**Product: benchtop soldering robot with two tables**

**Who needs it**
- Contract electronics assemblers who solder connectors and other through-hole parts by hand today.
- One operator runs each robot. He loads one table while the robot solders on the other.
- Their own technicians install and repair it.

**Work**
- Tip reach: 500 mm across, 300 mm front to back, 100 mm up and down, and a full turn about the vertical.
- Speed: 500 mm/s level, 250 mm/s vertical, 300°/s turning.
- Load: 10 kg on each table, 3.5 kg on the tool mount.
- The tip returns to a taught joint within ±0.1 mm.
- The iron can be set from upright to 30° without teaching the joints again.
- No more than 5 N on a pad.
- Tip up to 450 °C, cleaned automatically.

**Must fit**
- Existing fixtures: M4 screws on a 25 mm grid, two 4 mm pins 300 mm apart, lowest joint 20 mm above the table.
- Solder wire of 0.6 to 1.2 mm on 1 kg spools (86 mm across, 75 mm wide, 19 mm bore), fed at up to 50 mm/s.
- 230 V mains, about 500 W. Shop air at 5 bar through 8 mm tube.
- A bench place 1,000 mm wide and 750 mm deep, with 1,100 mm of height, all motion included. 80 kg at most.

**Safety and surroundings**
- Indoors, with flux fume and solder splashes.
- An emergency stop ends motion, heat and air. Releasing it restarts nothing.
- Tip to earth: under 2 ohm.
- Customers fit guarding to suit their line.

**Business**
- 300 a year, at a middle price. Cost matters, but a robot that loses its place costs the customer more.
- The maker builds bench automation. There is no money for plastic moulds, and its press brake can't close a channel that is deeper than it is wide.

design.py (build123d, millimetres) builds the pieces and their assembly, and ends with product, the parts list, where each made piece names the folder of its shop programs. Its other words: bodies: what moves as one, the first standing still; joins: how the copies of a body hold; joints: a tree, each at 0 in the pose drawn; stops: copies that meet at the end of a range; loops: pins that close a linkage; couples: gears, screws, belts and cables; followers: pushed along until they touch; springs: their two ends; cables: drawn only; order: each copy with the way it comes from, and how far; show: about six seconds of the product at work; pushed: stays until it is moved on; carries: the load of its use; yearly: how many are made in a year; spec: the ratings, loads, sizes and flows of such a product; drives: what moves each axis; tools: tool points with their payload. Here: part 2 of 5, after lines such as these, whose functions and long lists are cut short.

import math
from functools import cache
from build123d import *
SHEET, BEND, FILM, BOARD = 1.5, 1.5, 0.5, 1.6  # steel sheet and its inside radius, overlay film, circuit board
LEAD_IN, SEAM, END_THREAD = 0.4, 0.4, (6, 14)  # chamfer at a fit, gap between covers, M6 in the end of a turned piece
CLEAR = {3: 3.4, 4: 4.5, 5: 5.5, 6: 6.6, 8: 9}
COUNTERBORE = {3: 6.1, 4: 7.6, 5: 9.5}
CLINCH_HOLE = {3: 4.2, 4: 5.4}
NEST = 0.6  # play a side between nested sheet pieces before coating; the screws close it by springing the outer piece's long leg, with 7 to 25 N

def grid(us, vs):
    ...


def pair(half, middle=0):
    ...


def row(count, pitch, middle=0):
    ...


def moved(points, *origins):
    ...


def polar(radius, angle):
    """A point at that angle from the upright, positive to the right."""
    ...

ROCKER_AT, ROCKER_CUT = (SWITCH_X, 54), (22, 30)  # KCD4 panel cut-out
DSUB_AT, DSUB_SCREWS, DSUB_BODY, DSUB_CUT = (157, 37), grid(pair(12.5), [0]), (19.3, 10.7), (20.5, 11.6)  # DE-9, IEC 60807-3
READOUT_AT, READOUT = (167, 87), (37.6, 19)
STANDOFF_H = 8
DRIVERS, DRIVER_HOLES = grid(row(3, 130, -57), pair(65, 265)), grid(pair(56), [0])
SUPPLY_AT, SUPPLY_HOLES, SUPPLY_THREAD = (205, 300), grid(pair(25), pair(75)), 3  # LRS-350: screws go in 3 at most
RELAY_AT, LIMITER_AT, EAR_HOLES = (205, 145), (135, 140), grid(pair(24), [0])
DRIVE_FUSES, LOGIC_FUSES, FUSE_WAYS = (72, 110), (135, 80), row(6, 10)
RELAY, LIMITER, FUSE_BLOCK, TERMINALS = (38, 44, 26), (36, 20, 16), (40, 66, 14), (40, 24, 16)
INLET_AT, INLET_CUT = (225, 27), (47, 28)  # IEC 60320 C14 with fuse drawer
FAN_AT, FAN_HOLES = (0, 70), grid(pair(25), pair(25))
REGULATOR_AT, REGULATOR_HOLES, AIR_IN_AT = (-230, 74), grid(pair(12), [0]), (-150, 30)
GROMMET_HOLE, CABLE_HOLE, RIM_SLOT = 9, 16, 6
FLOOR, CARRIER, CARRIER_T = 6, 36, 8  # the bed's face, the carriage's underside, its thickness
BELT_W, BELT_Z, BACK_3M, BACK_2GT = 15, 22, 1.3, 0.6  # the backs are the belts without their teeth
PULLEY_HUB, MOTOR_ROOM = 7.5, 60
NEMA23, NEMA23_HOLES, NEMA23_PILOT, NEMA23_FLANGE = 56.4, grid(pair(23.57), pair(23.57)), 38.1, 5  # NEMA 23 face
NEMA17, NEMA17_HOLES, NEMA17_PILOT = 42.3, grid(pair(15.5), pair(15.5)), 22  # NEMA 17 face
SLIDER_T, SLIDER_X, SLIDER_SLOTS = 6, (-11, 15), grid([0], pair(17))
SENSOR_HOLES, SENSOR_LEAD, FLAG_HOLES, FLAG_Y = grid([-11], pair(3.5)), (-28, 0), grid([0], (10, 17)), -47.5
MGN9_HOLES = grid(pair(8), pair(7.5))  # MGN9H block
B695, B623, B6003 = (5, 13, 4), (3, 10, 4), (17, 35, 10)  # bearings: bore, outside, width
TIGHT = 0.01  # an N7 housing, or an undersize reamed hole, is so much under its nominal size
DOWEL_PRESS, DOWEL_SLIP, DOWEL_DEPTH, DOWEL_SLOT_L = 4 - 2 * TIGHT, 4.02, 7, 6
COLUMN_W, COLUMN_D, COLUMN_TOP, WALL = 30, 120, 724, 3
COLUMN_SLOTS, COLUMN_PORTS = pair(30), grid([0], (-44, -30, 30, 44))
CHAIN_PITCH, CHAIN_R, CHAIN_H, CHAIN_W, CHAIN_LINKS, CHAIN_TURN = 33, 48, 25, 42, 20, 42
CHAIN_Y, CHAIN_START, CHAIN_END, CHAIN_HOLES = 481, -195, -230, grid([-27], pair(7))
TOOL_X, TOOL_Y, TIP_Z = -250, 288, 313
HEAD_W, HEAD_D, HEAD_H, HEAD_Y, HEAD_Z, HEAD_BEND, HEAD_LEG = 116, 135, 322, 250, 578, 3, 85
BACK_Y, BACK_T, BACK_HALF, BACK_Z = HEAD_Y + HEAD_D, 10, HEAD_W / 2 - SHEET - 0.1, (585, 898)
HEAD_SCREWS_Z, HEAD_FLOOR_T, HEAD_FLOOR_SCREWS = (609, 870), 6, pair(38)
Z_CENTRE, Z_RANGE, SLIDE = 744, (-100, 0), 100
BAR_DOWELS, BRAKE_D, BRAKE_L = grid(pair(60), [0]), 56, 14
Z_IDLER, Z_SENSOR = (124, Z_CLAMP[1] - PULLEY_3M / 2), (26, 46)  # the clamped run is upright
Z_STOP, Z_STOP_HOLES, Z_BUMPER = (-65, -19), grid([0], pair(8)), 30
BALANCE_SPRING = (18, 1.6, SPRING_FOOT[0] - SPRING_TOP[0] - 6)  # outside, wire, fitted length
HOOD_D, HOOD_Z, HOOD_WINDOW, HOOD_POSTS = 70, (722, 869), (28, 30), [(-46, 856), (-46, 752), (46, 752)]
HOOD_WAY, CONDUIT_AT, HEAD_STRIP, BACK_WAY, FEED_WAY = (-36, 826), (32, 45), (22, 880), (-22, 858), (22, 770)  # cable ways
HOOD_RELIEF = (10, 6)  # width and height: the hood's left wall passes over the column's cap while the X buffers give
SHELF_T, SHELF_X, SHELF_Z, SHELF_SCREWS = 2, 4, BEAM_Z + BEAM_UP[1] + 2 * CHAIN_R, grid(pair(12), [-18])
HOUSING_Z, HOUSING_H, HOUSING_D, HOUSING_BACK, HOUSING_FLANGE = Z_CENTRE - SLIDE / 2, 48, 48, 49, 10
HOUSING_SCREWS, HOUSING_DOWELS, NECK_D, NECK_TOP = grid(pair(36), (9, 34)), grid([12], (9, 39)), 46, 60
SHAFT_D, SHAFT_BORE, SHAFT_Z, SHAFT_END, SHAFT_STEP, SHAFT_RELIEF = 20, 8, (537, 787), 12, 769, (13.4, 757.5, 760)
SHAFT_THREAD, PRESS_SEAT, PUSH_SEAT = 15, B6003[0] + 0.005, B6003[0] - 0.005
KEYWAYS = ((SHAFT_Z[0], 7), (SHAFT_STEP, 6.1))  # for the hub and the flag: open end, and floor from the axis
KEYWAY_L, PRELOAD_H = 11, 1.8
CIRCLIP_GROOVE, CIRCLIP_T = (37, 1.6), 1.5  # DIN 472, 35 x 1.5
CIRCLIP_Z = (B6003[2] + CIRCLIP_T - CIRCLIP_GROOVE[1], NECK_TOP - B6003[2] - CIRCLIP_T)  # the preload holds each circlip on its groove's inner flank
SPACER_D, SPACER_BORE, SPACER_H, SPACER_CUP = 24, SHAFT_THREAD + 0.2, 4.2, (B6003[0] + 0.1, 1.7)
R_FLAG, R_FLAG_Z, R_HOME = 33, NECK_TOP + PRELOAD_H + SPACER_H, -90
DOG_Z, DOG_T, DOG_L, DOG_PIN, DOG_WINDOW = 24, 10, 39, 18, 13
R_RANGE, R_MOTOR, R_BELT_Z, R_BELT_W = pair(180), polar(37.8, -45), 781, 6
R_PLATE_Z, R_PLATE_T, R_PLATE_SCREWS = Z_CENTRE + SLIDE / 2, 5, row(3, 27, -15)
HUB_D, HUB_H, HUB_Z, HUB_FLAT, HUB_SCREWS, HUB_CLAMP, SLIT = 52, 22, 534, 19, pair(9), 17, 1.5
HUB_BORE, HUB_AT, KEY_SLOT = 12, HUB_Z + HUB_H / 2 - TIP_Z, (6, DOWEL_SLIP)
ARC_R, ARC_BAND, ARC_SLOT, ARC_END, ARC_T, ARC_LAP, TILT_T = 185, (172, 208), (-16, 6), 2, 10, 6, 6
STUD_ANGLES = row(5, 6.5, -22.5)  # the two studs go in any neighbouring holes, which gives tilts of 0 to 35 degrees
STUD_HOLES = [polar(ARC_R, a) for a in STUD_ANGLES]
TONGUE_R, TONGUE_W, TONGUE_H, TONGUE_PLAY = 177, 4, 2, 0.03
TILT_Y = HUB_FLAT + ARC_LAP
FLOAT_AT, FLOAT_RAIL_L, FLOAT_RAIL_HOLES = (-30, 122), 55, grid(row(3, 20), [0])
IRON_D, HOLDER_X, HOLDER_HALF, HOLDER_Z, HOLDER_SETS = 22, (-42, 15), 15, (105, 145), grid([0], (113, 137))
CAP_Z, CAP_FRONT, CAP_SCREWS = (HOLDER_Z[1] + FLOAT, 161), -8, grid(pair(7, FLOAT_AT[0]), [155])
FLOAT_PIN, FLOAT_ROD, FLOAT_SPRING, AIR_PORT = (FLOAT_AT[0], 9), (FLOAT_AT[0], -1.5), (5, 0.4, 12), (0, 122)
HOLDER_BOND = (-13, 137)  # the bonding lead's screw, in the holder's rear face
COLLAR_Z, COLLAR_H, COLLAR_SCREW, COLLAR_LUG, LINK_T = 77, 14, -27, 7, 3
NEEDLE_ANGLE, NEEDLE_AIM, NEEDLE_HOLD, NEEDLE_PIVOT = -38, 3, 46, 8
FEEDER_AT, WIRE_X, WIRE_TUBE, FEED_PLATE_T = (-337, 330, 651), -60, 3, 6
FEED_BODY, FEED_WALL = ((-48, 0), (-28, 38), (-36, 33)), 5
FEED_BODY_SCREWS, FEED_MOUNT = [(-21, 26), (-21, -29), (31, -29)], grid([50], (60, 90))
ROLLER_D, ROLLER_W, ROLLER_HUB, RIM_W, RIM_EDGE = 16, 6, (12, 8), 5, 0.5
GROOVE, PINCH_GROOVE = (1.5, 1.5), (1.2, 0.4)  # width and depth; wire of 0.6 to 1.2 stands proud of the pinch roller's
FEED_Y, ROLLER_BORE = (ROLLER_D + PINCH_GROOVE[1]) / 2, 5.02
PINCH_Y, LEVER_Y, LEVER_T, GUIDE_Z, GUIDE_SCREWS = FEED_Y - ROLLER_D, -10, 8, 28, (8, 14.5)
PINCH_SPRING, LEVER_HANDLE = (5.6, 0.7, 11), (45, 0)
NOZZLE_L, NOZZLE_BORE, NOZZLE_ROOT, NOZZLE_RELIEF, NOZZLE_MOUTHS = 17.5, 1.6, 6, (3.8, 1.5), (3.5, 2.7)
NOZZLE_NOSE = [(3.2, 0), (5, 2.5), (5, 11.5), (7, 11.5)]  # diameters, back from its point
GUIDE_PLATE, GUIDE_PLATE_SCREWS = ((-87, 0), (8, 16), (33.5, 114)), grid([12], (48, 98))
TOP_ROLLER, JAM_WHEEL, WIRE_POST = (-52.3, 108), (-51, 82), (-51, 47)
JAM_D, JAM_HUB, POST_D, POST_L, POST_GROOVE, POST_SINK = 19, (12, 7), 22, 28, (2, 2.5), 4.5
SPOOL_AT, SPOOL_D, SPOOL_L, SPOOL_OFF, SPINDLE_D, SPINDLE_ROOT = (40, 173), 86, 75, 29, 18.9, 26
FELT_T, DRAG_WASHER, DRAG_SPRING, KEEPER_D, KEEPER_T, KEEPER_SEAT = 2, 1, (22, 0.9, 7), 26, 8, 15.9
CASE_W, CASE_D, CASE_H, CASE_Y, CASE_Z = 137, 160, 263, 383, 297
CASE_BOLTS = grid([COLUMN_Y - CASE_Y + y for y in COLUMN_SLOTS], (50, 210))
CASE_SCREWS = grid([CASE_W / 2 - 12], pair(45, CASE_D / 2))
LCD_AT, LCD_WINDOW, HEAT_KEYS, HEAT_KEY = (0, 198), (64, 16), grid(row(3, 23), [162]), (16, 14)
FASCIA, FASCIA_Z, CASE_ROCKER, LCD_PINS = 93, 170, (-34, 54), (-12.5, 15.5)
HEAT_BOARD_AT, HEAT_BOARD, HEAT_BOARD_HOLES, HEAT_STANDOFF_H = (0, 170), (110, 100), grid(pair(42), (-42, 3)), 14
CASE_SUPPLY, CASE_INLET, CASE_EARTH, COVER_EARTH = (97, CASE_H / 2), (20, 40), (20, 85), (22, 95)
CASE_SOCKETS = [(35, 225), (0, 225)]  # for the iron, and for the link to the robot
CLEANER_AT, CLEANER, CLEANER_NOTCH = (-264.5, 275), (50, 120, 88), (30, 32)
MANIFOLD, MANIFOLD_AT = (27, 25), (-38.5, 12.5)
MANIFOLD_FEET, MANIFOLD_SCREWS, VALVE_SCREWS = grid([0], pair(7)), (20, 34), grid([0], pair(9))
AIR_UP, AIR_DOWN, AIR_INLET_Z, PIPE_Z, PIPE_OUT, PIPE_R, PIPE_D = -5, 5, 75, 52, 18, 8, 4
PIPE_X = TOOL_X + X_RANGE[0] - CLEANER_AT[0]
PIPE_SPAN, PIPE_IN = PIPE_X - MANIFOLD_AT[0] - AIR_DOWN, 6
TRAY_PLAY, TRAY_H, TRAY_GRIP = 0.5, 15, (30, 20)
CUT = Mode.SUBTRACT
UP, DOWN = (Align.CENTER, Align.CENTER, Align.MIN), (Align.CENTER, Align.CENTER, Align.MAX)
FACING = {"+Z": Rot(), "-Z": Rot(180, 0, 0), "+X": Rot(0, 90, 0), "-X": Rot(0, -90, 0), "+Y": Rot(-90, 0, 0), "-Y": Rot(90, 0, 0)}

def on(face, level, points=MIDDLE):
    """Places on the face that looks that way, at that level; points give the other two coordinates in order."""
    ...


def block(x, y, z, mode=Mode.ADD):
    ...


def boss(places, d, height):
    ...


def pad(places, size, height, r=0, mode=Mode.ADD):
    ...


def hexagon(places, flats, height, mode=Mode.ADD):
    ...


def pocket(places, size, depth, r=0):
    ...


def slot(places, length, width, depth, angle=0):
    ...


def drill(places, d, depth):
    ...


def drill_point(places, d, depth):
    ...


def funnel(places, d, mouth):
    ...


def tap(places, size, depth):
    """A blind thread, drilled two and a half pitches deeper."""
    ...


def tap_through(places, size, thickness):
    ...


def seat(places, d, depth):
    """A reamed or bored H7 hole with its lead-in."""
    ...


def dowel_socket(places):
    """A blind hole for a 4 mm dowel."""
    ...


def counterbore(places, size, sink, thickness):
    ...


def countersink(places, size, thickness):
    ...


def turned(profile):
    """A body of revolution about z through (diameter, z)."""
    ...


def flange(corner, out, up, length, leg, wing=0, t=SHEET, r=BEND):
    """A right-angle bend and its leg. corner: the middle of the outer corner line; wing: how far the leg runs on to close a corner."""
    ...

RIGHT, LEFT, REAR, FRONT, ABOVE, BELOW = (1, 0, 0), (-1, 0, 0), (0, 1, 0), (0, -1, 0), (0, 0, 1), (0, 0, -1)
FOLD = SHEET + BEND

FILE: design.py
def make_head_floor():
    front, rear = HEAD_Y + SHEET + 0.5 - TOOL_Y, BACK_Y - TOOL_Y
    with BuildPart() as floor:
        block(pair(BACK_HALF - 0.2), (front, rear), (-HEAD_FLOOR_T, 0))
        fillet(floor.edges().filter_by(Axis.Z), HEAD_BEND)
        drill(on("+Z", 0), SHAFT_D + 2, HEAD_FLOOR_T)
        drill(on("+Z", 0, grid(HEAD_FLOOR_SCREWS, [rear - BACK_T / 2])), CLEAR[4], HEAD_FLOOR_T)
        drill(on("+Z", 0, [(Z_IDLER[1], rear - BACK_T - SLIDER_T / 2)]), CLEAR[4], HEAD_FLOOR_T)  # for the key that tensions the Z belt
        tap_through(on("+Z", 0, [(Z_STOP[1], rear - BACK_T + FLOOR - Z_BUMPER)]), 4, HEAD_FLOOR_T)
    return floor.part


HEAD_COVER_HOLES = [(HEAD_D - BACK_T / 2, z - HEAD_Z) for z in HEAD_SCREWS_Z]


def make_head_cover():
    fold = HEAD_BEND + SHEET
    w, h = HEAD_W - 2 * fold, HEAD_H - fold
    with BuildPart() as cover:
        block(pair(w / 2), (0, SHEET), (0, h))
        flange((0, 0, HEAD_H), ABOVE, REAR, w, HEAD_D, HEAD_BEND - SEAM, r=HEAD_BEND)
        for side, leg in ((1, HEAD_D), (-1, HEAD_LEG)):
            flange((side * HEAD_W / 2, 0, h / 2), (side, 0, 0), REAR, h, leg, r=HEAD_BEND)
            block((side * HEAD_W / 2, side * (HEAD_W / 2 - SHEET)), (fold, leg), (h, HEAD_H))
        drill(on("+X", HEAD_W / 2, HEAD_COVER_HOLES), CLEAR[3], SHEET)
    return cover.part


def make_head_side():  # the rest of the cover's left side is welded on, as the brake can't close so deep a U
    notch = FEEDER_AT[2] + (FEED_MOUNT[0][1] + FEED_MOUNT[1][1]) / 2 - HEAD_Z
    with BuildPart() as side:
        block((-HEAD_W / 2, SHEET - HEAD_W / 2), (HEAD_LEG, HEAD_D), (0, HEAD_H))
        drill(on("-X", -HEAD_W / 2, HEAD_COVER_HOLES), CLEAR[3], SHEET)
        pocket(on("-X", -HEAD_W / 2, [(HEAD_D, notch)]), (52, 2 * BACK_T + 2), SHEET, 1)  # round the feeder's spacer
    return side.part


def make_motor_hood():
    rear, top = HOOD_D + SHEET, HOOD_Z[1] - HOOD_Z[0]
    w, h = HEAD_W - 2 * FOLD, top - FOLD
    with BuildPart() as hood:
        block(pair(w / 2), (HOOD_D, rear), (0, h))
        flange((0, rear, top), ABOVE, FRONT, w, rear - SEAM, BEND - SEAM)
        for side in (1, -1):
            flange((side * HEAD_W / 2, rear, h / 2), (side, 0, 0), FRONT, h, rear - SEAM)
            block((side * HEAD_W / 2, side * (HEAD_W / 2 - SHEET)), (SEAM, rear - FOLD), (h, top))
        block((-HEAD_W / 2, HOOD_RELIEF[0] - HEAD_W / 2), (0, rear), (0, HOOD_RELIEF[1]), CUT)
        drill(on("+Y", rear, moved(HOOD_POSTS, (0, -HOOD_Z[0]))), CLEAR[4], SHEET)
        drill(on("+Y", rear, moved(SHELF_SCREWS, (SHELF_X, SHELF_Z - HOOD_Z[0]))), CLINCH_HOLE[4], SHEET)
        pocket(on("+Y", rear, moved([HOOD_WAY], (0, -HOOD_Z[0]))), HOOD_WINDOW, SHEET, 6)
        drill(on("+Z", top, [CONDUIT_AT]), 20.3, SHEET)
        drill(on("-X", -HEAD_W / 2, moved([FEED_WAY], (0, -HOOD_Z[0]), (0, 16 - HOOD_Z[0]))), GROMMET_HOLE, SHEET)
    return hood.part


SHELF_Y = BACK_Y + HOOD_D + SHEET
SHELF_NUTS = moved(CHAIN_HOLES, (CHAIN_END - TOOL_X - SHELF_X, CHAIN_Y - SHELF_Y))


def make_chain_shelf():
    with BuildPart() as shelf:
        block(pair(20), (2 * SHELF_T, 46), (-SHELF_T, 0))
        flange((0, 0, 0), FRONT, BELOW, 40, 26, t=SHELF_T, r=SHELF_T)
        drill(on("-Y", 0, SHELF_SCREWS), CLEAR[4], SHELF_T)
        drill(on("+Z", 0, SHELF_NUTS), CLINCH_HOLE[4], SHELF_T)
    return shelf.part


# ======== R axis
def make_r_housing():
    with BuildPart() as housing:
        with BuildSketch() as outline:
            with Locations((0, HOUSING_BACK)):
                Rectangle(HOUSING_D, HOUSING_BACK + HOUSING_D / 2, align=(Align.CENTER, Align.MAX))
                Rectangle(86, HOUSING_FLANGE, align=(Align.CENTER, Align.MAX))
            fillet(outline.vertices().filter_by_position(Axis.X, *pair(HOUSING_D / 2 + 1)), 6.5)
        extrude(amount=HOUSING_H)
        boss(on("+Z", 0), NECK_D, NECK_TOP)
        seat(on("+Z", NECK_TOP) + on("-Z", 0), B6003[1] - TIGHT, NECK_TOP)
        for z in CIRCLIP_Z:
            drill(on("-Z", z), *CIRCLIP_GROOVE)
        tap(on("+Z", HOUSING_H, moved(SENSOR_HOLES, (0, R_FLAG))), 3, 7)
        drill(on("+Y", HOUSING_BACK, HOUSING_SCREWS), CLEAR[5], HOUSING_FLANGE)
        dowel_socket(on("+Y", HOUSING_BACK, HOUSING_DOWELS))
        tap_through(on("+X", HOUSING_D / 2, [(0, DOG_Z)]), 3, HOUSING_D / 2)
        seat(on("+X", HOUSING_D / 2, [(0, DOG_Z + DOG_PIN)]), DOWEL_PRESS, HOUSING_D / 2)
    return housing.part


def make_r_shaft():
    """z = 0 is the shoulder under the lower bearing, whose seat is j5. The upper ring is pushed along its h5 seat by the wave spring,
    which takes the play out of both bearings (clearance C3). The thread is M15 x 1."""
    bottom, top, step, low, high = (z - HOUSING_Z for z in (*SHAFT_Z, SHAFT_STEP, *SHAFT_RELIEF[1:]))
    relief = SHAFT_RELIEF[0]
    with BuildPart() as shaft:
        turned([(SHAFT_BORE, bottom), (SHAFT_D - 1, bottom), (SHAFT_D, bottom + 0.5), (SHAFT_D, 0), (PRESS_SEAT, 0), (PRESS_SEAT, B6003[2]),
                (PUSH_SEAT, B6003[2] + 1), (PUSH_SEAT, low - 0.3), (PUSH_SEAT - 0.6, low), (relief, low), (relief, high), (SHAFT_THREAD, high),
                (SHAFT_THREAD, step - 0.7), (SHAFT_THREAD - 1.4, step), (SHAFT_END - 0.02, step),
                (SHAFT_END - 0.02, top - 0.5), (SHAFT_END - 1, top), (SHAFT_BORE, top)])
        block(pair(SHAFT_END), (SHAFT_END / 2 - 0.5, SHAFT_END), (step + 1, top), CUT)  # flat for the pulley's set screw
        for end, floor in KEYWAYS:
            slot(on("-Y", floor, [(0, end - HOUSING_Z)]), 2 * KEYWAY_L, DOWEL_SLIP, SHAFT_D / 2, 90)
    return shaft.part


def make_r_spacer():
    """A cup that the locknut clamps on the shaft's upper shoulder; its rim sets the wave spring's height."""
    with BuildPart() as spacer:
        Cylinder(SPACER_D / 2, SPACER_H, align=UP)
        drill(on("-Z", 0), SPACER_BORE, SPACER_H)
        seat(on("-Z", 0), *SPACER_CUP)
    return spacer.part


def make_r_flag():
    with BuildPart() as flag:
        with BuildSketch():
            Circle(14)
            Rectangle(8, R_FLAG + SHEET / 2 - FOLD, align=(Align.CENTER, Align.MIN))
            Circle(SHAFT_THREAD / 2 + 0.15, mode=CUT)
            with Locations(Rot(0, 0, R_HOME) * Pos(0, KEYWAYS[1][1] + 0.2)):  # a tooth in the shaft's keyway
                Rectangle(3.9, 3, align=(Align.CENTER, Align.MIN))
        extrude(amount=SHEET)
        flange((0, R_FLAG + SHEET / 2, SHEET), REAR, BELOW, 8, 11.5)
    return flag.part


def make_r_stop_dog():
    """The flag's vane tips it over until its window meets the pin, so R stops at -183 and at +183 degrees.
    Between these the vane passes the home sensor once only; homing that meets a stop first turns back."""
    half = [(5, -5), (10, DOG_PIN - 4), (10, DOG_PIN + 5), (2.5, DOG_PIN + 11), (2.5, DOG_L)]
    with BuildPart() as dog:
        with BuildSketch() as outline:
            Polygon(*half, *[(-x, y) for x, y in reversed(half)], align=None)
            fillet(outline.vertices().filter_by_position(Axis.Y, -5, DOG_L - 1), 3.5)
            fillet(outline.vertices().group_by(Axis.Y)[-1], 2)
        extrude(amount=DOG_T - 0.1)
        seat(on("+Z", DOG_T - 0.1), 4.04, DOG_T)
        drill(on("+Z", DOG_T, [(0, DOG_PIN)]), DOG_WINDOW, DOG_T)
    return dog.part


def make_r_motor_plate():
    with BuildPart() as plate:
        block((-SLIDE / 2, 21), (4, HOUSING_BACK + CARRIER_T), (0, R_PLATE_T))
        fillet(plate.edges().filter_by(Axis.Z), 2)
        seat(on("+Z", R_PLATE_T, [R_MOTOR]), NEMA17_PILOT + 0.1, R_PLATE_T)
        drill(on("+Z", R_PLATE_T, moved(NEMA17_HOLES, R_MOTOR)), CLEAR[3], R_PLATE_T)
        slot(on("+Z", R_PLATE_T, grid(R_PLATE_SCREWS, [HOUSING_BACK + CARRIER_T / 2])), 8.5, CLEAR[4], R_PLATE_T)  # belt tension
    return plate.part


# ======== Iron bracket
def make_tool_hub():
    with BuildPart() as hub:
        Cylinder(HUB_D / 2, HUB_H)
        block(pair(HUB_D), (HUB_FLAT, HUB_D), pair(HUB_H), CUT)
        seat(on("+Z", HUB_H / 2), SHAFT_D, HUB_Z + HUB_H - SHAFT_Z[0])  # the shaft's end stops on its floor
        drill(on("+Z", HUB_H / 2), HUB_BORE, HUB_H)
        seat(on("+Y", HUB_FLAT), DOWEL_PRESS, HUB_FLAT)  # one dowel keys the shaft and centres the arc bracket
        block((0, HUB_D), pair(SLIT / 2), pair(HUB_H), CUT)
        counterbore(on("-Y", -HUB_D / 2, [(HUB_CLAMP, 0)]), 5, HUB_D / 2 - 9, HUB_D / 2)
        tap_through(on("+Y", HUB_FLAT, [(HUB_CLAMP, 0)]), 5, HUB_FLAT)
        tap(on("+Y", HUB_FLAT, grid(HUB_SCREWS, [0])), 4, 7.5)
    return hub.part


def arc_band(radius, span, width, mode=Mode.ADD):
    """A curved slot about the tip, between two angles."""
    return SlotArc(Edge.make_three_point_arc(*[polar(radius, a) for a in (span[0], sum(span) / 2, span[1])]), width, mode=mode)


GROOVE_SPAN, GROOVE_DEPTH = (ARC_SLOT[0] - 2 * ARC_END, ARC_SLOT[1] + 2 * ARC_END), TONGUE_H + 0.3


def arc_outline():
    inner, outer = ARC_BAND
    start, end = ARC_SLOT[0] - ARC_END, ARC_SLOT[1] + ARC_END
    with BuildSketch() as outline:
        Circle(outer)
        Circle(inner, mode=CUT)
        Polygon((0, 0), polar(2 * outer, end), polar(2 * outer, start), align=None, mode=Mode.INTERSECT)
        with Locations((0, ARC_R)):
            Rectangle(32, HUB_AT + 9 - ARC_R, align=(Align.CENTER, Align.MIN))
        fillet(outline.vertices(), 3.5)
        arc_band(ARC_R, ARC_SLOT, CLEAR[5], CUT)
    return outline.sketch


def make_arc_bracket():
    """The groove's centre is the tip, so tilting the iron leaves the tip on the R axis. A step under the hub squares the bracket."""
    with BuildPart() as arc:
        extrude(arc_outline(), ARC_T)
        with BuildSketch():
            arc_band(TONGUE_R, GROOVE_SPAN, TONGUE_W)
        extrude(amount=GROOVE_DEPTH, mode=CUT)
        block(pair(HUB_D / 2), pair(HUB_H / 2, HUB_AT), (ARC_LAP, ARC_T), CUT)
        drill(on("-Z", 0, grid(HUB_SCREWS, [HUB_AT])), CLEAR[4], ARC_LAP)
        slot(on("-Z", 0, [(0, HUB_AT)]), *KEY_SLOT, ARC_LAP, 90)
        slot([Rot(0, 0, -a) * Pos(0, ARC_BAND[1] - 7, ARC_T) for a in range(ARC_SLOT[0], ARC_SLOT[1] + 1)], 7, 1, 0.3, 90)  # one tick a degree
    return arc.part


def make_tilt_plate():
    (left, right), rim = pair(12, FLOAT_AT[0]), ARC_R + 7
    start, end = STUD_ANGLES[0] - ARC_END, STUD_ANGLES[-1] + ARC_END
    with BuildPart() as plate:
        with BuildSketch() as outline:
            with BuildLine():
                Polyline(polar(rim, start), polar(TONGUE_R - 7, start), (left, 112), (left, 92), (right, 92), (right, CAP_Z[1] + 2), polar(rim, end))
                RadiusArc(polar(rim, end), polar(rim, start), -rim)
            make_face()
            fillet(outline.vertices(), 5.5)
        extrude(amount=TILT_T)
        with BuildSketch(Plane.XY.offset(TILT_T)):  # the tongue that runs in the bracket's groove
            arc_band(TONGUE_R, (start + 1, end - 1), TONGUE_W - TONGUE_PLAY)
        extrude(amount=TONGUE_H)
        tap_through(on("+Z", TILT_T, STUD_HOLES), 5, TILT_T)
        tap_through(on("+Z", TILT_T, moved([p[::-1] for p in FLOAT_RAIL_HOLES], FLOAT_AT)), 3, TILT_T)  # MGN9 rail
        drill(on("+Z", TILT_T, CAP_SCREWS), CLEAR[3], TILT_T)
    return plate.part


def make_spring_cap():
    with BuildPart() as cap:
        block(pair(12, FLOAT_AT[0]), (CAP_FRONT, TILT_Y), CAP_Z)
        drill(on("+Z", CAP_Z[1], [FLOAT_PIN]), CLEAR[4], CAP_Z[1] - CAP_Z[0])
        drill(on("+Z", CAP_Z[1], [FLOAT_ROD]), CLEAR[3], CAP_Z[1] - CAP_Z[0])
        tap(on("+Y", TILT_Y, CAP_SCREWS) + on("-Y", CAP_FRONT, CAP_SCREWS), 3, 7)
    return cap.part


HOLDER_SCREWS = moved([p[::-1] for p in MGN9_HOLES], FLOAT_AT)
FLOAT_NUT_Z = CAP_Z[1] + FLOAT_SPRING[2]


def make_iron_holder():
    with BuildPart() as holder:
        block(HOLDER_X, pair(HOLDER_HALF), HOLDER_Z)
        chamfer(holder.edges().filter_by(Axis.Z).group_by(Axis.X)[-1], 5)
        seat(on("+Z", HOLDER_Z[1]), IRON_D + 0.04, HOLDER_Z[1] - HOLDER_Z[0])
        tap(on("+Z", HOLDER_Z[1], [FLOAT_PIN, FLOAT_ROD]), 3, 8)
        counterbore(on("-Y", -HOLDER_HALF, HOLDER_SCREWS), 3, 7.5, 2 * HOLDER_HALF)
        tap_through(on("-Y", -HOLDER_HALF, [AIR_PORT]), 5, HOLDER_HALF)
        tap_through(on("+X", HOLDER_X[1], HOLDER_SETS), 4, HOLDER_X[1])
        tap(on("+Y", HOLDER_HALF, [HOLDER_BOND]), 3, 7)
    return holder.part


def make_needle_collar():
    with BuildPart() as collar:
        with BuildSketch() as outline:
            Circle(17)
            Rectangle(6 - COLLAR_SCREW, 2 * COLLAR_LUG, align=(Align.MAX, Align.CENTER))
            fillet(outline.vertices().group_by(Axis.X)[1], 4.5)
        extrude(amount=COLLAR_H / 2, both=True)
        seat(on("+Z", COLLAR_H / 2), IRON_D, COLLAR_H)
        block((2 * COLLAR_SCREW, 0), pair(SLIT / 2), pair(COLLAR_H), CUT)
        drill(on("-Y", -COLLAR_LUG, [(COLLAR_SCREW, 0)]), CLEAR[4], COLLAR_LUG)
        tap_through(on("+Y", COLLAR_LUG, [(COLLAR_SCREW, 0)]), 4, COLLAR_LUG)
    return collar.part


NEEDLE_ON_IRON = Pos(0, 0, NEEDLE_AIM) * Rot(0, NEEDLE_ANGLE, 0)
LINK = (NEEDLE_ON_IRON * Pos(NEEDLE_PIVOT, 0, NEEDLE_HOLD)).position - Vector(COLLAR_SCREW, 0, COLLAR_Z)


def make_needle_link():
    with BuildPart() as link:
        with BuildSketch():
            SlotCenterPoint((18, 0), (0, 0), 12)
            Circle(CLEAR[4] / 2, mode=CUT)
            SlotCenterPoint((31, 0), (36, 0), CLEAR[4], mode=CUT)  # sets the needle's height
        extrude(amount=LINK_T)
    return link.part


def make_needle_block():
    with BuildPart() as holder:
        block((-6.5, NEEDLE_PIVOT + 5), pair(COLLAR_LUG), pair(6))
        seat(on("+Z", 6), 5.04, 12)
        tap_through(on("-Y", -COLLAR_LUG, [(NEEDLE_PIVOT, 0)]), 4, 2 * COLLAR_LUG)
        tap_through(on("-X", -6.5), 3, 6.5)
    return holder.part


# ======== Feeder
def make_feeder_plate():
    _, (front, _), (bottom, _) = FEED_BODY
    with BuildPart() as plate:
        with BuildSketch(Plane.YZ) as outline:
            Polygon((front, bottom), (57, bottom), (57, SPOOL_AT[1] + 17), (SPOOL_AT[0] - 17, SPOOL_AT[1] + 17), (front, GUIDE_PLATE[2][1]), align=None)
            fillet(outline.vertices(), 4)
        extrude(amount=FEED_PLATE_T)
        drill(on("-X", 0, FEED_BODY_SCREWS + FEED_MOUNT + GUIDE_PLATE_SCREWS), CLEAR[4], FEED_PLATE_T)
        drill(on("-X", 0, [SPOOL_AT]), CLEAR[6], FEED_PLATE_T)
        drill(on("-X", 0, [(FEED_Y, 0)]), CABLE_HOLE, FEED_PLATE_T)  # the motor's plug
    return plate.part


FEED_GAP = TOOL_X - BACK_HALF - FEEDER_AT[0] - FEED_PLATE_T


def make_feeder_spacer():
    span = FEED_MOUNT[1][1] - FEED_MOUNT[0][1]
    with BuildPart() as spacer:
        block((0, FEED_GAP), pair(BACK_T / 2), (-10, span + 10))
        drill(on("-X", 0, grid([0], (0, span))), CLEAR[4], FEED_GAP)
    return spacer.part


FEED_FACE = FEED_BODY[0][0]


def make_feeder_body():
    with BuildPart() as body:
        block(*FEED_BODY)
        fillet(body.edges().filter_by(Axis.X), 2)
        pocket(on("+X", 0, [(FEED_Y, 0)]), (46, 46), -FEED_FACE - FEED_WALL, 7.5)  # the motor's room
        seat(on("-X", FEED_FACE, [(FEED_Y, 0)]), NEMA17_PILOT + 0.1, FEED_WALL)
        countersink(on("-X", FEED_FACE, moved(NEMA17_HOLES, (FEED_Y, 0))), 3, FEED_WALL)
        tap(on("-X", FEED_FACE, grid(GUIDE_SCREWS, pair(GUIDE_Z)) + [(LEVER_Y, -GUIDE_Z)]), 3, 8)
        tap(on("+X", 0, FEED_BODY_SCREWS), 4, 8)
    return body.part


def make_guide_plate():
    front, rear = GUIDE_PLATE[1]
    with BuildPart() as plate:
        block(*GUIDE_PLATE)
        tap_through(on("-Y", front, [TOP_ROLLER]), 3, rear - front)
        tap_through(on("-Y", front, [WIRE_POST]), 4, rear - front)
        drill(on("-Y", front, [JAM_WHEEL]), 16, 3)
        tap_through(on("-Y", front, [JAM_WHEEL]), 8, rear - front)  # the encoder's bush, M8 x 0.75
        tap(on("+X", 0, GUIDE_PLATE_SCREWS), 4, 8)
    return plate.part


def make_wire_guide():
    wire = WIRE_X - FEED_FACE
    with BuildPart() as guide:
        block((-18, 0), (-4.5, 19), pair(5))
        tap_through(on("-Z", -5, [(wire, 0)]), 5, 10)
        drill(on("-X", -18, grid(GUIDE_SCREWS, [0])), CLEAR[3], 18)
        tap(on("-Y", -4.5, [(-LEVER_T / 2, 0)]), 3, 7)
    return guide.part


def make_wire_nozzle():
    """It reaches to 5.5 from the nip, so a blocked wire can't fold out: it stops, and the jam wheel with it. Both mouths are coned."""
    (relief, width), hub = NOZZLE_RELIEF, NOZZLE_NOSE[-1][0]
    with BuildPart() as nozzle:
        turned([(NOZZLE_BORE, -NOZZLE_ROOT), (4, -NOZZLE_ROOT), (5, 0.5 - NOZZLE_ROOT), (5, -width), (relief, -width), (relief, 0), (hub, 0),
                *[(d, NOZZLE_L - back) for d, back in reversed(NOZZLE_NOSE)], (NOZZLE_BORE, NOZZLE_L)])
        funnel(on("-Z", -NOZZLE_ROOT), NOZZLE_BORE, NOZZLE_MOUTHS[0])
        funnel(on("+Z", NOZZLE_L), NOZZLE_BORE, NOZZLE_MOUTHS[1])
    return nozzle.part


def make_pinch_lever():
    """From its pivot: x up the lever, y toward the wire, z out from the feeder's face. Its handle pulls it open, with 11 to 21 N."""
    axle = (GUIDE_Z, PINCH_Y - LEVER_Y)
    with BuildPart() as lever:
        with BuildSketch() as outline:
            Polygon((-5, -4), (2 * GUIDE_Z + 5, -4), (2 * GUIDE_Z + 5, 4), (GUIDE_Z + 14, 4), (GUIDE_Z + 4, 7.5), (GUIDE_Z - 4, 7.5),
                    (GUIDE_Z - 14, 4), (-5, 4), align=None)
            fillet(outline.vertices().filter_by_position(Axis.X, 0, 2 * GUIDE_Z), 8)
            fillet(outline.vertices().filter_by(lambda v: not 0 < v.X < 2 * GUIDE_Z), 2)
        extrude(amount=LEVER_T - 0.1)
        seat(on("+Z", LEVER_T - 0.1), 4.04, LEVER_T)
        tap_through(on("+Z", LEVER_T, [axle, LEVER_HANDLE]), 3, LEVER_T)
        drill(on("-Y", -4, [(2 * GUIDE_Z, LEVER_T / 2 - 0.1)]), 3.8, 8)
    return lever.part


def make_feed_roller():
    with BuildPart() as roller:
        Cylinder(ROLLER_D / 2, ROLLER_W)  # knurled
        boss(on("-Z", -ROLLER_W / 2), *ROLLER_HUB)
        fillet(roller.edges().filter_by(GeomType.CIRCLE).group_by(Axis.Z)[1].sort_by(SortBy.RADIUS)[0], 0.5)
        seat(on("-Z", -ROLLER_W / 2 - ROLLER_HUB[1]), ROLLER_BORE, ROLLER_W + ROLLER_HUB[1])
        tap_through(on("+X", ROLLER_HUB[0] / 2, [(0, -(ROLLER_W + ROLLER_HUB[1]) / 2)]), 3, ROLLER_HUB[0] / 2)
    return roller.part


def grooved(d, groove, z):
    """A rim from z[0] to z[1] with the wire's groove at 0."""
    half, root = groove[0] / 2, d - 2 * groove[1]
    turned([(0, z[0]), (d, z[0]), (d, -half), (root, -half), (root, half), (d, half), (d, z[1] - RIM_EDGE), (d - 2 * RIM_EDGE, z[1]), (0, z[1])])


def wire_roller(groove):
    with BuildPart() as roller:
        grooved(ROLLER_D, groove, pair(RIM_W / 2))
        seat(on("+Z", RIM_W / 2), B623[1] - TIGHT, RIM_W)
    return roller.part


def make_pinch_roller():
    return wire_roller(PINCH_GROOVE)


def make_guide_roller():
    return wire_roller(GROOVE)


def make_jam_wheel():
    with BuildPart() as wheel:
        grooved(JAM_D, GROOVE, pair(ROLLER_W / 2))
        boss(on("-Z", -ROLLER_W / 2), *JAM_HUB)
        seat(on("-Z", -ROLLER_W / 2 - JAM_HUB[1]), ROLLER_BORE, ROLLER_W + JAM_HUB[1])
        tap_through(on("+X", JAM_HUB[0] / 2, [(0, -ROLLER_W)]), 3, JAM_HUB[0] / 2)
    return wheel.part


def make_wire_post():
    foot = -GUIDE_PLATE[1][0]
    with BuildPart() as post:
        grooved(POST_D, POST_GROOVE, (foot, foot + POST_L))
        counterbore(on("+Z", foot + POST_L), 4, POST_SINK, POST_L)
    return post.part


FELT_Z, DRAG_Z = SPOOL_OFF - FELT_T, SPOOL_OFF + SPOOL_L + DRAG_WASHER
KEEPER_Z = DRAG_Z + DRAG_SPRING[2]
SPINDLE_L = KEEPER_Z + KEEPER_T


def make_spool_spindle():
    with BuildPart() as spindle:
        Cylinder(SPINDLE_D / 2, KEEPER_Z, align=UP)  # the collar stops on this shoulder
        chamfer(spindle.edges().sort_by(Axis.Z)[-1], 0.5)
        boss(on("+Z", 0), KEEPER_SEAT, SPINDLE_L)
        chamfer(spindle.edges().sort_by(Axis.Z)[-1], 1)
        boss(on("+Z", 0), SPINDLE_ROOT, FELT_Z)
        tap(on("-Z", 0), *END_THREAD)
    return spindle.part


def make_spool_collar():
    with BuildPart() as collar:
        Cylinder(KEEPER_D / 2, KEEPER_T, align=UP)
        seat(on("+Z", KEEPER_T), KEEPER_SEAT + 0.1, KEEPER_T)
        tap_through(on("+X", KEEPER_D / 2, [(0, KEEPER_T / 2)]), 4, KEEPER_D / 2)
    return collar.part


def make_felt_washer():
    return make_ring(SPINDLE_D + 0.6, SPINDLE_ROOT, FELT_T)


# ======== Temperature controller
def fascia_openings(level, depth):
    pocket(on("-Y", level, [LCD_AT]), [v + 0.6 for v in LCD_WINDOW], depth)
    pocket(on("-Y", level, HEAT_KEYS), [v + 0.6 for v in HEAT_KEY], depth, 3.3)

def make_controller_case():
    side, d, lip = CASE_W / 2, CASE_D - 2 * FOLD, SHEET + NEST
    h = CASE_H - 2 * (lip + FOLD)
    with BuildPart() as case:
        block((side - SHEET, side), pair(d / 2, CASE_D / 2), pair(h / 2, CASE_H / 2))
        flange((side, 0, CASE_H / 2), FRONT, LEFT, h, CASE_W, lip + FOLD)
        flange((side, CASE_D, CASE_H / 2), REAR, LEFT, h, CASE_W, lip + FOLD)
        flange((side, CASE_D / 2, CASE_H - lip), ABOVE, LEFT, d, 20)
        flange((side, CASE_D / 2, lip), BELOW, LEFT, d, 20)
        drill(on("+Z", CASE_H - lip, CASE_SCREWS) + on("-Z", lip, CASE_SCREWS), CLINCH_HOLE[3], SHEET)
        drill(on("+X", side, CASE_BOLTS), CLEAR[5], SHEET)
        fascia_openings(0, SHEET)
        pocket(on("-Y", 0, [CASE_ROCKER]), ROCKER_CUT, SHEET)
        drill(on("-Y", 0, moved(HEAT_BOARD_HOLES, HEAT_BOARD_AT)), CLINCH_HOLE[3], SHEET)
        pocket(on("+Y", CASE_D, [CASE_INLET]), INLET_CUT, SHEET)
        drill(on("+Y", CASE_D, CASE_SOCKETS), 16.2, SHEET)  # GX16 sockets
        drill(on("+Y", CASE_D, [CASE_EARTH]), 4, SHEET)
        slot(on("+Y", CASE_D, grid([10], row(7, 10, 160))), 70, 4, SHEET)  # vents
    return case.part


def make_controller_cover():
    side, d = -CASE_W / 2, CASE_D - 2 * (SHEET + SEAM)
    with BuildPart() as cover:
        block((side, side + SHEET), pair(d / 2, CASE_D / 2), (FOLD, CASE_H - FOLD))
        flange((side, CASE_D / 2, CASE_H), ABOVE, RIGHT, d, CASE_W - SEAM)
        flange((side, CASE_D / 2, 0), BELOW, RIGHT, d, CASE_W - SEAM)
        drill(on("+Z", CASE_H, CASE_SCREWS) + on("-Z", 0, CASE_SCREWS), CLEAR[3], SHEET)
        drill(on("-X", side, moved(SUPPLY_HOLES, CASE_SUPPLY)), CLEAR[4], SHEET)
        drill(on("-X", side, [COVER_EARTH]), 4, SHEET)
        slot(on("-Z", 0, grid([0], row(7, 10, CASE_D / 2))), 60, 4, SHEET)  # vents
    return cover.part


def make_controller_fascia():
    with BuildPart() as fascia:
        pad(on("-Y", 0, [(0, FASCIA_Z)]), (FASCIA, FASCIA), FILM, 3)
        fascia_openings(-FILM, FILM)
    return fascia.part


# ======== Tip cleaner
def make_cleaner_box():
    w, d, h = CLEANER
    with BuildPart() as box:
        with BuildSketch():
            Rectangle(w, d, align=(Align.CENTER, Align.MIN))
            offset(amount=-WALL, mode=CUT)
        extrude(amount=h)
        slot(on("-Y", 0, [(0, h)]), 2 * CLEANER_NOTCH[1], CLEANER_NOTCH[0], WALL, 90)  # the slanted barrel passes here
        drill(on("-Y", 0, [(PIPE_X, PIPE_Z)]), PIPE_D + 0.5, WALL)
        drill(on("-X", -w / 2, grid([MANIFOLD_AT[1]], MANIFOLD_SCREWS)), 4, WALL)  # flush studs leave the inside smooth
    return box.part


def make_manifold():
    (w, d), h = MANIFOLD, CLEANER[2]
    with BuildPart() as post:
        Box(w, d, h, align=UP)
        tap(on("-X", -w / 2, [(0, AIR_INLET_Z)]), 5, 5.2)
        drill(on("-X", -w / 2, [(0, AIR_INLET_Z)]), 4.2, w / 2 + AIR_UP + 2)  # in, and up to the valve
        drill(on("+Z", h, [(AIR_UP, 0)]), 2.5, h - AIR_INLET_Z)
        drill(on("+Z", h, [(AIR_DOWN, 0)]), 4.5, h - PIPE_Z + 3)  # down from the valve to the pipe
        drill_point(on("+Z", h, [(AIR_DOWN, 0)]), 4.5, h - PIPE_Z + 3)
        drill(on("-Y", -d / 2, [(AIR_DOWN, PIPE_Z)]), 3.8, d / 2)
        seat(on("-Y", -d / 2, [(AIR_DOWN, PIPE_Z)]), PIPE_D + 0.06, PIPE_IN + 0.5)
        drill(on("-X", -w / 2, grid([0], MANIFOLD_SCREWS)), CLEAR[4], w)
        tap(on("+Z", h, VALVE_SCREWS), 3, 8)
        tap(on("-Z", 0, MANIFOLD_FEET), 4, 8)
    return post.part


def make_blow_pipe():
    with BuildPart() as pipe:
        with BuildLine():
            FilletPolyline((0, PIPE_IN), (0, -PIPE_OUT), (PIPE_SPAN, -PIPE_OUT), (PIPE_SPAN, WALL), radius=PIPE_R)
        with BuildSketch(Plane.XZ.offset(-PIPE_IN)):
            Circle(PIPE_D / 2)
            Circle(PIPE_D / 2 - 1, mode=CUT)
        sweep()
    return pipe.part


def make_dross_tray():
    """It fills the box. Its grip rises at the middle of a long side and lies over the rim, clear of the iron either way round."""
    w, d = (size - 2 * (WALL + TRAY_PLAY) for size in CLEANER[:2])
    top = CLEANER[2] + FOLD
    with BuildPart() as tray:
        Box(w - 2 * FOLD, d - 2 * FOLD, SHEET, align=UP)
        for side in (1, -1):
            flange((0, side * d / 2, 0), (0, side, 0), ABOVE, w - 2 * FOLD, TRAY_H, BEND - SEAM)
            flange((side * w / 2, 0, 0), (side, 0, 0), ABOVE, d - 2 * FOLD, TRAY_H, FOLD)
        block((-w / 2, SHEET - w / 2), pair(TRAY_GRIP[0] / 2), (TRAY_H, top - FOLD))
        flange((SHEET - w / 2, 0, top), ABOVE, LEFT, *TRAY_GRIP)
    return tray.part


def coil(outer, wire, length):
    return make_ring(outer - 2 * wire, outer, length)


def make_balance_spring():
    return coil(*BALANCE_SPRING)


def make_float_spring():
    """It bears half the iron's weight, which leaves 2 N on the tip, and 3 N at the end of the float. The nut above it sets 1 to 4 N."""
    return coil(*FLOAT_SPRING)


def make_drag_spring():
    """It presses the spool on the felt with 2.5 N."""
    return coil(*DRAG_SPRING)


def make_pinch_spring():
    return coil(*PINCH_SPRING)


# ======== Bought parts, to their catalogue sizes
@cache
def make_ring(bore, outside, length):
    with BuildPart() as ring:
        Cylinder(outside / 2, length, align=UP)
        drill(on("+Z", length), bore, length)
    return ring.part


@cache
def make_screw(standard, size, length):
    key = {3: 2.5, 4: 3, 5: 4, 6: 5, 8: 6}[size]
    point = [(0, -length), (0.77 * size, -length), (size, 0.12 * size - length)]
    with BuildPart() as screw:
        if standard == "ISO4762":
            head, top = {3: 5.5, 4: 7, 5: 8.5, 6: 10, 8: 13}[size], size
            turned(point + [(size, 0), (head, 0), (head, 0.9 * top), (0.9 * head, top), (0, top)])
        elif standard == "ISO7380":
            head, top, key = 1.9 * size, 0.55 * size, 0.8 * key
            turned(point + [(size, 0), (head, 0), (head, 0.15 * top), (0.8 * head, 0.65 * top), (0.5 * head, top), (0, top)])
        elif standard == "ISO10642":
            top, key = 0, 0.8 * key
            turned(point + [(size, -0.62 * size), (2.24 * size, 0), (0, 0)])
        else:
            top, key = 0, size / 2
            turned(point + [(size, 0), (0, 0)])
        if standard == "ISO4017":
            hexagon(on("+Z", 0), 1.5 * size + 1, 2 * size / 3)
        else:
            hexagon(on("+Z", top), key, -0.4 * size, CUT)
    return screw.part


@cache
def make_nut(size, flats, height):
    with BuildPart() as nut:
        hexagon(on("+Z", 0), flats, height)
        drill(on("+Z", height), size, height)
    return nut.part


def make_nylon_nut():
    with BuildPart() as nut:
        add(make_nut(3, 5.5, 2.4))
        turned([(3, 2.4), (5.2, 2.4), (4.4, 4), (3, 4)])
    return nut.part


def make_clinch_nut(size):
    d, h = {3: (6.3, 1.5), 4: (7.9, 2)}[size]
    with BuildPart() as nut:
        turned([(size, -0.9), (CLINCH_HOLE[size], -0.9), (CLINCH_HOLE[size], 0), (d, 0), (d, h), (size, h)])
    return nut.part


def make_stepped(*steps, bore=0):
    """A round part of steps (diameter, from, to)."""
    with BuildPart() as part:
        turned([(bore, steps[0][1]), *[(d, z) for d, *ends in steps for z in ends], (bore, steps[-1][2])])
    return part.part


def make_pillar(size, flats, length, stud, depth):
    with BuildPart() as pillar:
        hexagon(on("+Z", 0), flats, length)
        boss(on("-Z", 0), size, stud)
        drill(on("+Z", length), size, depth)
    return pillar.part


def make_hole_plug():
    with BuildPart() as plug:
        turned([(0, 0), (9.5, 0), (9.5, -7), (10.5, -7), (11.7, -WALL - 0.05), (10.95, -WALL - 0.05), (10.95, 0), (13, 0), (13, 0.6), (0, 0.6)])
        pocket([Rot(0, 0, a) for a in (0, 90)], (13, 2), 7)  # four barbed fingers
    return plug.part


def make_edge_trim():
    with BuildPart() as trim:
        pad(on("-Z", 0), HOOD_WINDOW, SHEET, 6)
        pad(on("+Z", 0) + on("-Z", -SHEET), [v + 3 for v in HOOD_WINDOW], 1.5, 7.5)
        pocket(on("+Z", 1.5), [v - 2 for v in HOOD_WINDOW], SHEET + 3, 5)
    return trim.part


def make_rubber_foot(d, h):
    with BuildPart() as foot:
        Cone(0.42 * d, d / 2, h, align=DOWN)
    return foot.part


def make_inner_ring(bore, outside, width):
    return make_ring(bore, bore + 0.32 * (outside - bore), width)


def make_outer_ring(bore, outside, width):
    shield, rim = bore + 0.32 * (outside - bore) + 0.1, outside - 0.3 * (outside - bore)
    with BuildPart() as ring:
        turned([(rim, 0), (outside, 0), (outside, width), (rim, width), (rim, width - 0.3), (shield, width - 0.3), (shield, 0.3), (rim, 0.3)])
    return ring.part


MOTOR_57, MOTOR_42 = (NEMA23, 56, 8, 30), (NEMA17, 38, 5, 24)  # frame, length, shaft and its length


def make_stator(frame, length, shaft, _):
    large = frame == NEMA23
    with BuildPart() as stator:
        for start, end, corner in ((0, 8, 3), (8, length - 9, 7), (length - 9, length, 3)):  # end bells and the stack between
            with BuildSketch(Plane.XY.offset(-end)) as outline:
                Rectangle(frame, frame)
                chamfer(outline.vertices(), corner)
            extrude(amount=end - start)
        boss(on("+Z", 0), NEMA23_PILOT if large else NEMA17_PILOT, 1.6)
        if large:  # plain holes in the flange, with the corners fluted behind it
            drill(on("+Z", 0, NEMA23_HOLES), 5, NEMA23_FLANGE)
            pocket(on("+Z", -NEMA23_FLANGE, grid(pair(frame / 2), pair(frame / 2))), (18, 18), length, 4)
        else:
            drill(on("+Z", 0, NEMA17_HOLES), 3, 4.5)
        drill(on("+Z", 2), shaft + 0.06, length - 1)
        drill(on("+Z", -8.9), 0.6 * frame + 0.4, length - 17.8)
        pad(on("+X", frame / 2, [(0, 4.5 - length)]) if large else on("-Z", -length), (7, 14), 4)  # keyed socket
    return stator.part


def make_rotor(frame, length, shaft, reach):
    with BuildPart() as rotor:
        boss(on("+Z", 4 - length), shaft, length - 4 + reach)
        boss(on("+Z", 9 - length), 0.6 * frame, length - 18)
        block((shaft / 2 - 0.5, shaft), pair(shaft), (4, reach), CUT)
    return rotor.part


def make_brake_motor():
    """The axis motor with a thin spring-applied brake on its rear end bell."""
    length, shaft = MOTOR_57[1:3]
    with BuildPart() as stator:
        add(make_stator(*MOTOR_57))
        boss(on("-Z", -length), BRAKE_D, BRAKE_L)
        drill(on("+Z", 0), shaft + 0.06, length + 7)
        drill(on("+Z", -length - 1.9), 42, 3.2)
    return stator.part


def make_brake_rotor():
    length, shaft = MOTOR_57[1:3]
    with BuildPart() as rotor:
        add(make_rotor(*MOTOR_57))
        boss(on("-Z", 0), shaft, length + 6)
        boss(on("-Z", -length - 2), 40, 3)  # friction disc
    return rotor.part


def make_pulley(d, teeth, bore, hub, rim, belt, screw):
    """z = 0 is the middle of the belt; the hub lies below."""
    half, pitch = belt / 2 + 0.5, math.pi * d / teeth
    with BuildPart() as pulley:
        with BuildSketch():
            Circle(d / 2)
            with PolarLocations(d / 2 - 0.1 * pitch, teeth):
                Circle(0.3 * pitch, mode=CUT)
        extrude(amount=half, both=True)
        boss(on("+Z", half) + on("-Z", -half), rim, 1)
        boss(on("-Z", -half - 1), hub, PULLEY_HUB)
        drill(on("+Z", half + 1), bore, 2 * half + 2 + PULLEY_HUB)
        drill(set_hole(hub / 2, belt), screw, hub / 2)
    return pulley.part


def set_hole(radius, belt):
    return on("+X", radius, [(0, -belt / 2 - 1.5 - PULLEY_HUB / 2)])


def make_belt(first, second, to, width, back=BACK_3M):
    """Round a wheel at the origin and one at `to`."""
    span, heading = math.hypot(*to), math.degrees(math.atan2(*to))
    lean = math.degrees(math.acos((first - second) / 2 / span))
    with BuildPart() as belt:
        for more, mode in ((back, Mode.ADD), (0, CUT)):
            near = [polar(first / 2 + more, heading + a) for a in (lean, 180, -lean)]
            far = moved([polar(second / 2 + more, heading + a) for a in (-lean, 0, lean)], to)
            with BuildSketch():
                with BuildLine():
                    ThreePointArc(*near)
                    Line(near[2], far[0])
                    ThreePointArc(*far)
                    Line(far[2], near[0])
                make_face()
            extrude(amount=width / 2, both=True, mode=mode)
    return belt.part


def rail_section(width, height, play=0):
    with BuildSketch(Plane.YZ) as section:
        Rectangle(width + 2 * play, height + play, align=(Align.CENTER, Align.MIN))
        with Locations(*grid(pair(width / 2), [0.72 * height])):
            Circle(0.13 * height - play, mode=CUT)
    return section.sketch


def make_rail(kind, length, holes):
    width, height, screw, sink, hole = kind
    with BuildPart() as rail:
        extrude(rail_section(width, height), length / 2, both=True)
        drill(on("+Z", height, holes), hole, height)
        drill(on("+Z", height, holes), COUNTERBORE[screw], sink)
    return rail.part


def make_guide_block(kind, rail, holes):
    length, width, under, top, screw, depth = kind
    with BuildPart() as runner:
        block(pair(0.34 * length), pair(width / 2), (under, top))
        block(pair(length / 2), pair(width / 2 - 0.5), (under, top - 0.5))  # end caps and wipers
        extrude(rail_section(*rail[:2], 0.03), length, both=True, mode=CUT)
        drill(on("+Z", top, holes), screw, depth)
    return runner.part


def make_home_sensor():
    with BuildPart() as sensor:
        block((-15, 3.5), pair(6.8), (0, 3))
        block(pair(3.5), pair(6.8), (0, 15))
        block(pair(4), pair(2.5), (6, 15), CUT)
        drill(on("+Z", 3, SENSOR_HOLES), CLEAR[3], 3)
    return sensor.part


def chain_cheeks(pin, to, outer):
    """A pair of side plates from a pin at x = pin to x = to: outer ones with its holes, or inner ones with the pins."""
    face = CHAIN_W / 2 - (0 if outer else 2.6)
    with BuildSketch(Plane.XZ.offset(face - 2.4), Plane.XZ.offset(-face)) as cheeks:
        with Locations((pin, 0)):
            Circle(CHAIN_H / 2)
        with Locations(((pin + to) / 2, 0)):
            Rectangle(abs(to - pin), CHAIN_H)
    extrude(cheeks.sketch, 2.4)
    ends = on("+Y", face, [(pin, 0)]) + on("-Y", -face, [(pin, 0)])
    drill(ends, 7.2, 2.4) if outer else boss(ends, 7, 2.6)


def chain_frame(x):
    block(x, pair(CHAIN_W / 2), pair(CHAIN_H / 2))
    block(x, pair(CHAIN_W / 2 - 5), pair(CHAIN_H / 2 - 2.5), CUT)


def make_chain_link():
    with BuildPart() as link:
        chain_frame((13, CHAIN_PITCH - 13))
        chain_cheeks(0, 13, False)
        chain_cheeks(CHAIN_PITCH, CHAIN_PITCH - 13, True)
        pad(on("+Z", CHAIN_H / 2, [(CHAIN_PITCH / 2, 0)]) + on("-Z", -CHAIN_H / 2, [(CHAIN_PITCH / 2, 0)]), (18, CHAIN_W - 10.6), -2.5)
    return link.part


def make_chain_end(fixed):
    with BuildPart() as end:
        chain_frame((-20, -13))
        chain_cheeks(0, -13, fixed)
        block((-33, -20), pair(CHAIN_W / 2), (-CHAIN_H / 2, 2.5 - CHAIN_H / 2))
        drill(on("-Z", -CHAIN_H / 2, CHAIN_HOLES), CLEAR[4], 2.5)
    return end.part


def make_column_cap():
    with BuildPart() as cap:
        pad(on("+Z", 0), (COLUMN_W, COLUMN_D), 2, 2)
        boss(on("-Z", 0, COLUMN_PORTS[::3]), 6.88, 8)
    return cap.part


def make_t_nut():
    with BuildPart() as nut:
        Box(12, 10, 3.6, align=DOWN)
        pad(on("+Z", 0), (12, 5.9), 1.2)
        drill(on("+Z", 1.2), 5, 5)
    return nut.part


def make_circlip():
    with BuildPart() as clip:
        with BuildSketch():
            Circle(CIRCLIP_GROOVE[0] / 2)
            Circle(15.2, mode=CUT)
            with Locations(*grid(pair(5.5), [14.6])):
                Circle(2.6)
                Circle(1.25, mode=CUT)
            with Locations((0, 17)):
                Rectangle(6, 8, mode=CUT)
        extrude(amount=CIRCLIP_T)
    return clip.part


def make_locknut():
    with BuildPart() as nut:
        turned([(SHAFT_THREAD, 0), (21, 0), (25, 1), (25, 5), (SHAFT_THREAD, 5)])
        with PolarLocations(12.5, 4):
            Box(4, 4, 10, mode=CUT)
    return nut.part


def make_wave_spring():
    strip, rise = (2.8, 0.5), PRELOAD_H + 0.2 - 0.5
    with BuildPart() as spring:
        for start in range(0, 360, 60):
            for angle in range(start, start + 61, 15):
                height = strip[1] / 2 + rise * math.sin(math.radians(1.5 * angle)) ** 2
                with BuildSketch(Plane(Rot(0, 0, angle) * Pos(10.1, 0, height) * FACING["-Y"])):
                    Rectangle(*strip)
            loft()
    return spring.part


def make_supply():
    with BuildPart() as supply:
        Box(115, 215, 30, align=UP)
        block(pair(50), (-107.5, -92), (16, 30), CUT)
        pad(on("+Z", 16, grid(row(10, 9.5), [-100])), (1.2, 13), 8)  # barriers of the nine terminals
        drill(on("+Z", 30, [(15, 55)]), 58, 1)
        tap(on("-Z", 0, SUPPLY_HOLES), 4, SUPPLY_THREAD)
    return supply.part


def make_driver():
    with BuildPart() as driver:
        Box(118, 75.5, 3, align=UP)
        block(pair(52), (-37.75, 28), (3, 34))
        pad(on("+Y", 28, [(-26, 18), (24, 18)]), (38, 12), 9)  # signal plug; supply and motor plug
        drill(on("+Z", 3, DRIVER_HOLES), CLEAR[3], 3)
    return driver.part


def make_eared(size, ways):
    """A relay or terminal block with two fixing ears and two rows of terminals."""
    with BuildPart() as unit:
        Box(*size, align=UP)
        pad(on("+Z", 0), (56, 10), 3, 3)
        drill(on("+Z", 3, EAR_HOLES), CLEAR[3], 3)
        pocket(on("+Z", size[2], grid(row(ways, 36 / ways), pair(size[1] / 4))), (2, 3), 2)
    return unit.part


def make_fuse_block():
    """Six blade fuses on a common feed, with a bar for 0 V."""
    with BuildPart() as fuses:
        Box(*FUSE_BLOCK, align=UP)
        pad(on("+Z", 0), (56, 10), 3, 3)
        drill(on("+Z", 3, EAR_HOLES), CLEAR[3], 3)
        pad(on("+Z", FUSE_BLOCK[2], grid([0], FUSE_WAYS)), (11, 4), 8)
    return fuses.part


def make_round_socket():
    return make_stepped((12, -12, -8), (16, -8, 0), (19, 0, 2), (16, 2, 8))


def make_round_plug():
    with BuildPart() as plug:
        turned([(16, 2), (18.5, 2), (18.5, 12), (15, 12), (15, 28), (10, 30), (10, 36), (0, 36), (0, 9), (16, 9)])
    return plug.part


def make_harness_tie(bundle):
    with BuildPart() as tie:
        pad(on("+Z", 0), (15, 28), 4)
        boss(on("+Y", -2.5, [(0, 4 + bundle / 2)]), bundle + 2.4, 5)
        drill(on("+Y", 2.5, [(0, 4.1 + bundle / 2)]), bundle, 5)
    return tie.part


def snap_body(cut, depth, panel):
    """The body of a snap-in part, with a sprung barb on two sides."""
    w, h = cut[0] - 0.3, cut[1] - 0.3
    pad(on("-Z", 0), (w, h), depth)
    with BuildSketch(Plane.YZ) as barbs:
        for side in (1, -1):
            Polygon(*[(side * h / 2, -panel - 6), (side * (h / 2 + 0.7), -panel - 0.05), (side * h / 2, -panel - 0.05)][::side], align=None)
    extrude(barbs.sketch, 4, both=True)
    for side in (1, -1):
        block(pair(w / 2), (side * (h / 2 - 1), side * (h / 2 - 2.2)), (-13, 0), CUT)


def make_rocker(panel):
    with BuildPart() as rocker:
        snap_body(ROCKER_CUT, 17, panel)
        pad(on("+Z", 0), (27, 34), 2.5, 1.5)
        pad(on("-Z", -17, grid(pair(5.5), pair(6))), (6.3, 0.8), 7)
    return rocker.part


def make_rocker_plug():
    with BuildPart() as plug:
        pad(on("-Z", 0), (20, 6), 21, 1)
        pocket(on("+Z", 0, grid(pair(5.5), [0])), (6.3, 0.8), 8)
    return plug.part


def make_rocker_key():
    with BuildPart() as key:
        with BuildSketch(Plane.YZ):
            Polygon((-12, 2.5), (12, 2.5), (12, 8), (0, 4.5), (-12, 4), align=None)
        extrude(amount=9, both=True)
    return key.part


def make_inlet():
    with BuildPart() as inlet:
        snap_body(INLET_CUT, 40, SHEET)
        pad(on("+Z", 0), (51, 32), 2.5, 2)
        pocket(on("+Z", 2.5, [(-7, 0)]), (24.5, 16.5), 17, 3)
        pad(on("+Z", -14.5, [(-14, -2), (-7, 2), (0, -2)]), (2, 4), 13)
        pocket(on("+Z", 2.5, [(15, 0)]), (10, 22), 1)
    return inlet.part


def make_button(thread, bezel, height):
    with BuildPart() as button:
        turned([(0, -28), (thread - 3, -28), (thread - 3, -16), (thread, -16), (thread, 0), (bezel, 0), (bezel, height - 1),
                (bezel - 2, height), (bezel - 6, height), (bezel - 6, 0.5), (0, 0.5)])
    return button.part


def make_button_cap(d, height):
    with BuildPart() as cap:
        boss(on("+Z", 0.5), d, height)
        fillet(cap.edges().sort_by(Axis.Z)[-1], 1)
    return cap.part


def make_mushroom():
    with BuildPart() as knob:
        turned([(0, 0.5), (24, 0.5), (24, 12), (30, 14), (35, 25), (33, 27.5), (20, 29.5), (0, 30)])
    return knob.part


def make_dsub():
    with BuildPart() as socket:
        pad(on("+Z", 0), (30.8, 12.5), 1, 1.5)
        pad(on("-Z", 0), DSUB_BODY, 10, 2)
        with BuildSketch(Plane.XY.offset(1)) as shell:
            Trapezoid(17, 8, 80, rotation=180)
            fillet(shell.vertices(), 2)
        extrude(amount=6)
        drill(on("+Z", 7, grid(row(5, 2.77), [1.42]) + grid(row(4, 2.77), [-1.42])), 1.1, 5)
        drill(on("+Z", 1, DSUB_SCREWS), 3.2, 1)
    return socket.part


def make_readout():
    with BuildPart() as readout:
        Box(*READOUT, STANDOFF_H + FILM, align=UP)
        digits = grid(row(3, 12.7), [0])
        pocket(on("+Z", STANDOFF_H + FILM, moved(grid([0], row(3, 6.4)), *digits)), (5, 1.2), 0.3)
        pocket(on("+Z", STANDOFF_H + FILM, moved(grid(pair(3.4), pair(3.2)), *digits)), (1.2, 5), 0.3)
    return readout.part


def make_key(cap, r, panel):
    with BuildPart() as key:
        Box(6, 6, 3.5, align=UP)
        boss(on("+Z", 3.5), 3.5, panel - 6.5)
        pad(on("+Z", panel - 3), cap, 4.5, r)
    return key.part


def make_lcd():
    with BuildPart() as lcd:
        pad(on("+Z", 0, [LCD_PINS]), (41, 2.5), 3)  # pin header
        pad(on("+Z", 3), (80, 36), BOARD)
        pad(on("+Z", 3 + BOARD), (71, 24), 7.7)
        pad(on("+Z", 3), LCD_WINDOW, HEAT_STANDOFF_H - 3)
    return lcd.part


def make_fan():
    with BuildPart() as fan:
        pad(on("+Z", 0), (60, 60), 15, 4)
        drill(on("+Z", 15), 57, 15)
        boss(on("+Z", 0), 26, 14)
        pad(on("+Z", 0), (59, 3), 2)
        with Locations(*[Rot(0, 0, k * 360 / 7) * Pos(19.5, 0, 8.5) * Rot(40, 0, 0) for k in range(7)]):
            Box(16, 13, 1)
        drill(on("+Z", 15, FAN_HOLES), CLEAR[4], 15)
    return fan.part


def make_regulator():
    """z out from the rear wall, y down."""
    with BuildPart() as regulator:
        pad(on("+Z", 0), (40, 10), 4)
        pad(on("+Z", 4), (40, 30), 36, 3)
        boss(on("-Y", -15, [(0, 22)]), 28, 32)  # knob
        boss(on("+Y", 15, [(0, 22)]), 32, 55)  # filter bowl
        boss(on("+Z", 40), 28, 12)  # gauge
        ports = on("+X", 20, [(0, 22)]) + on("-X", -20, [(0, 22)])
        boss(ports, 13, 14)
        drill(on("-X", -34, [(0, 22)]), 8, 12)  # 8 mm supply tube
        drill(on("+X", 34, [(0, 22)]), 4, 60)
        drill(on("-Z", 0, REGULATOR_HOLES), 4, 8)
    return regulator.part
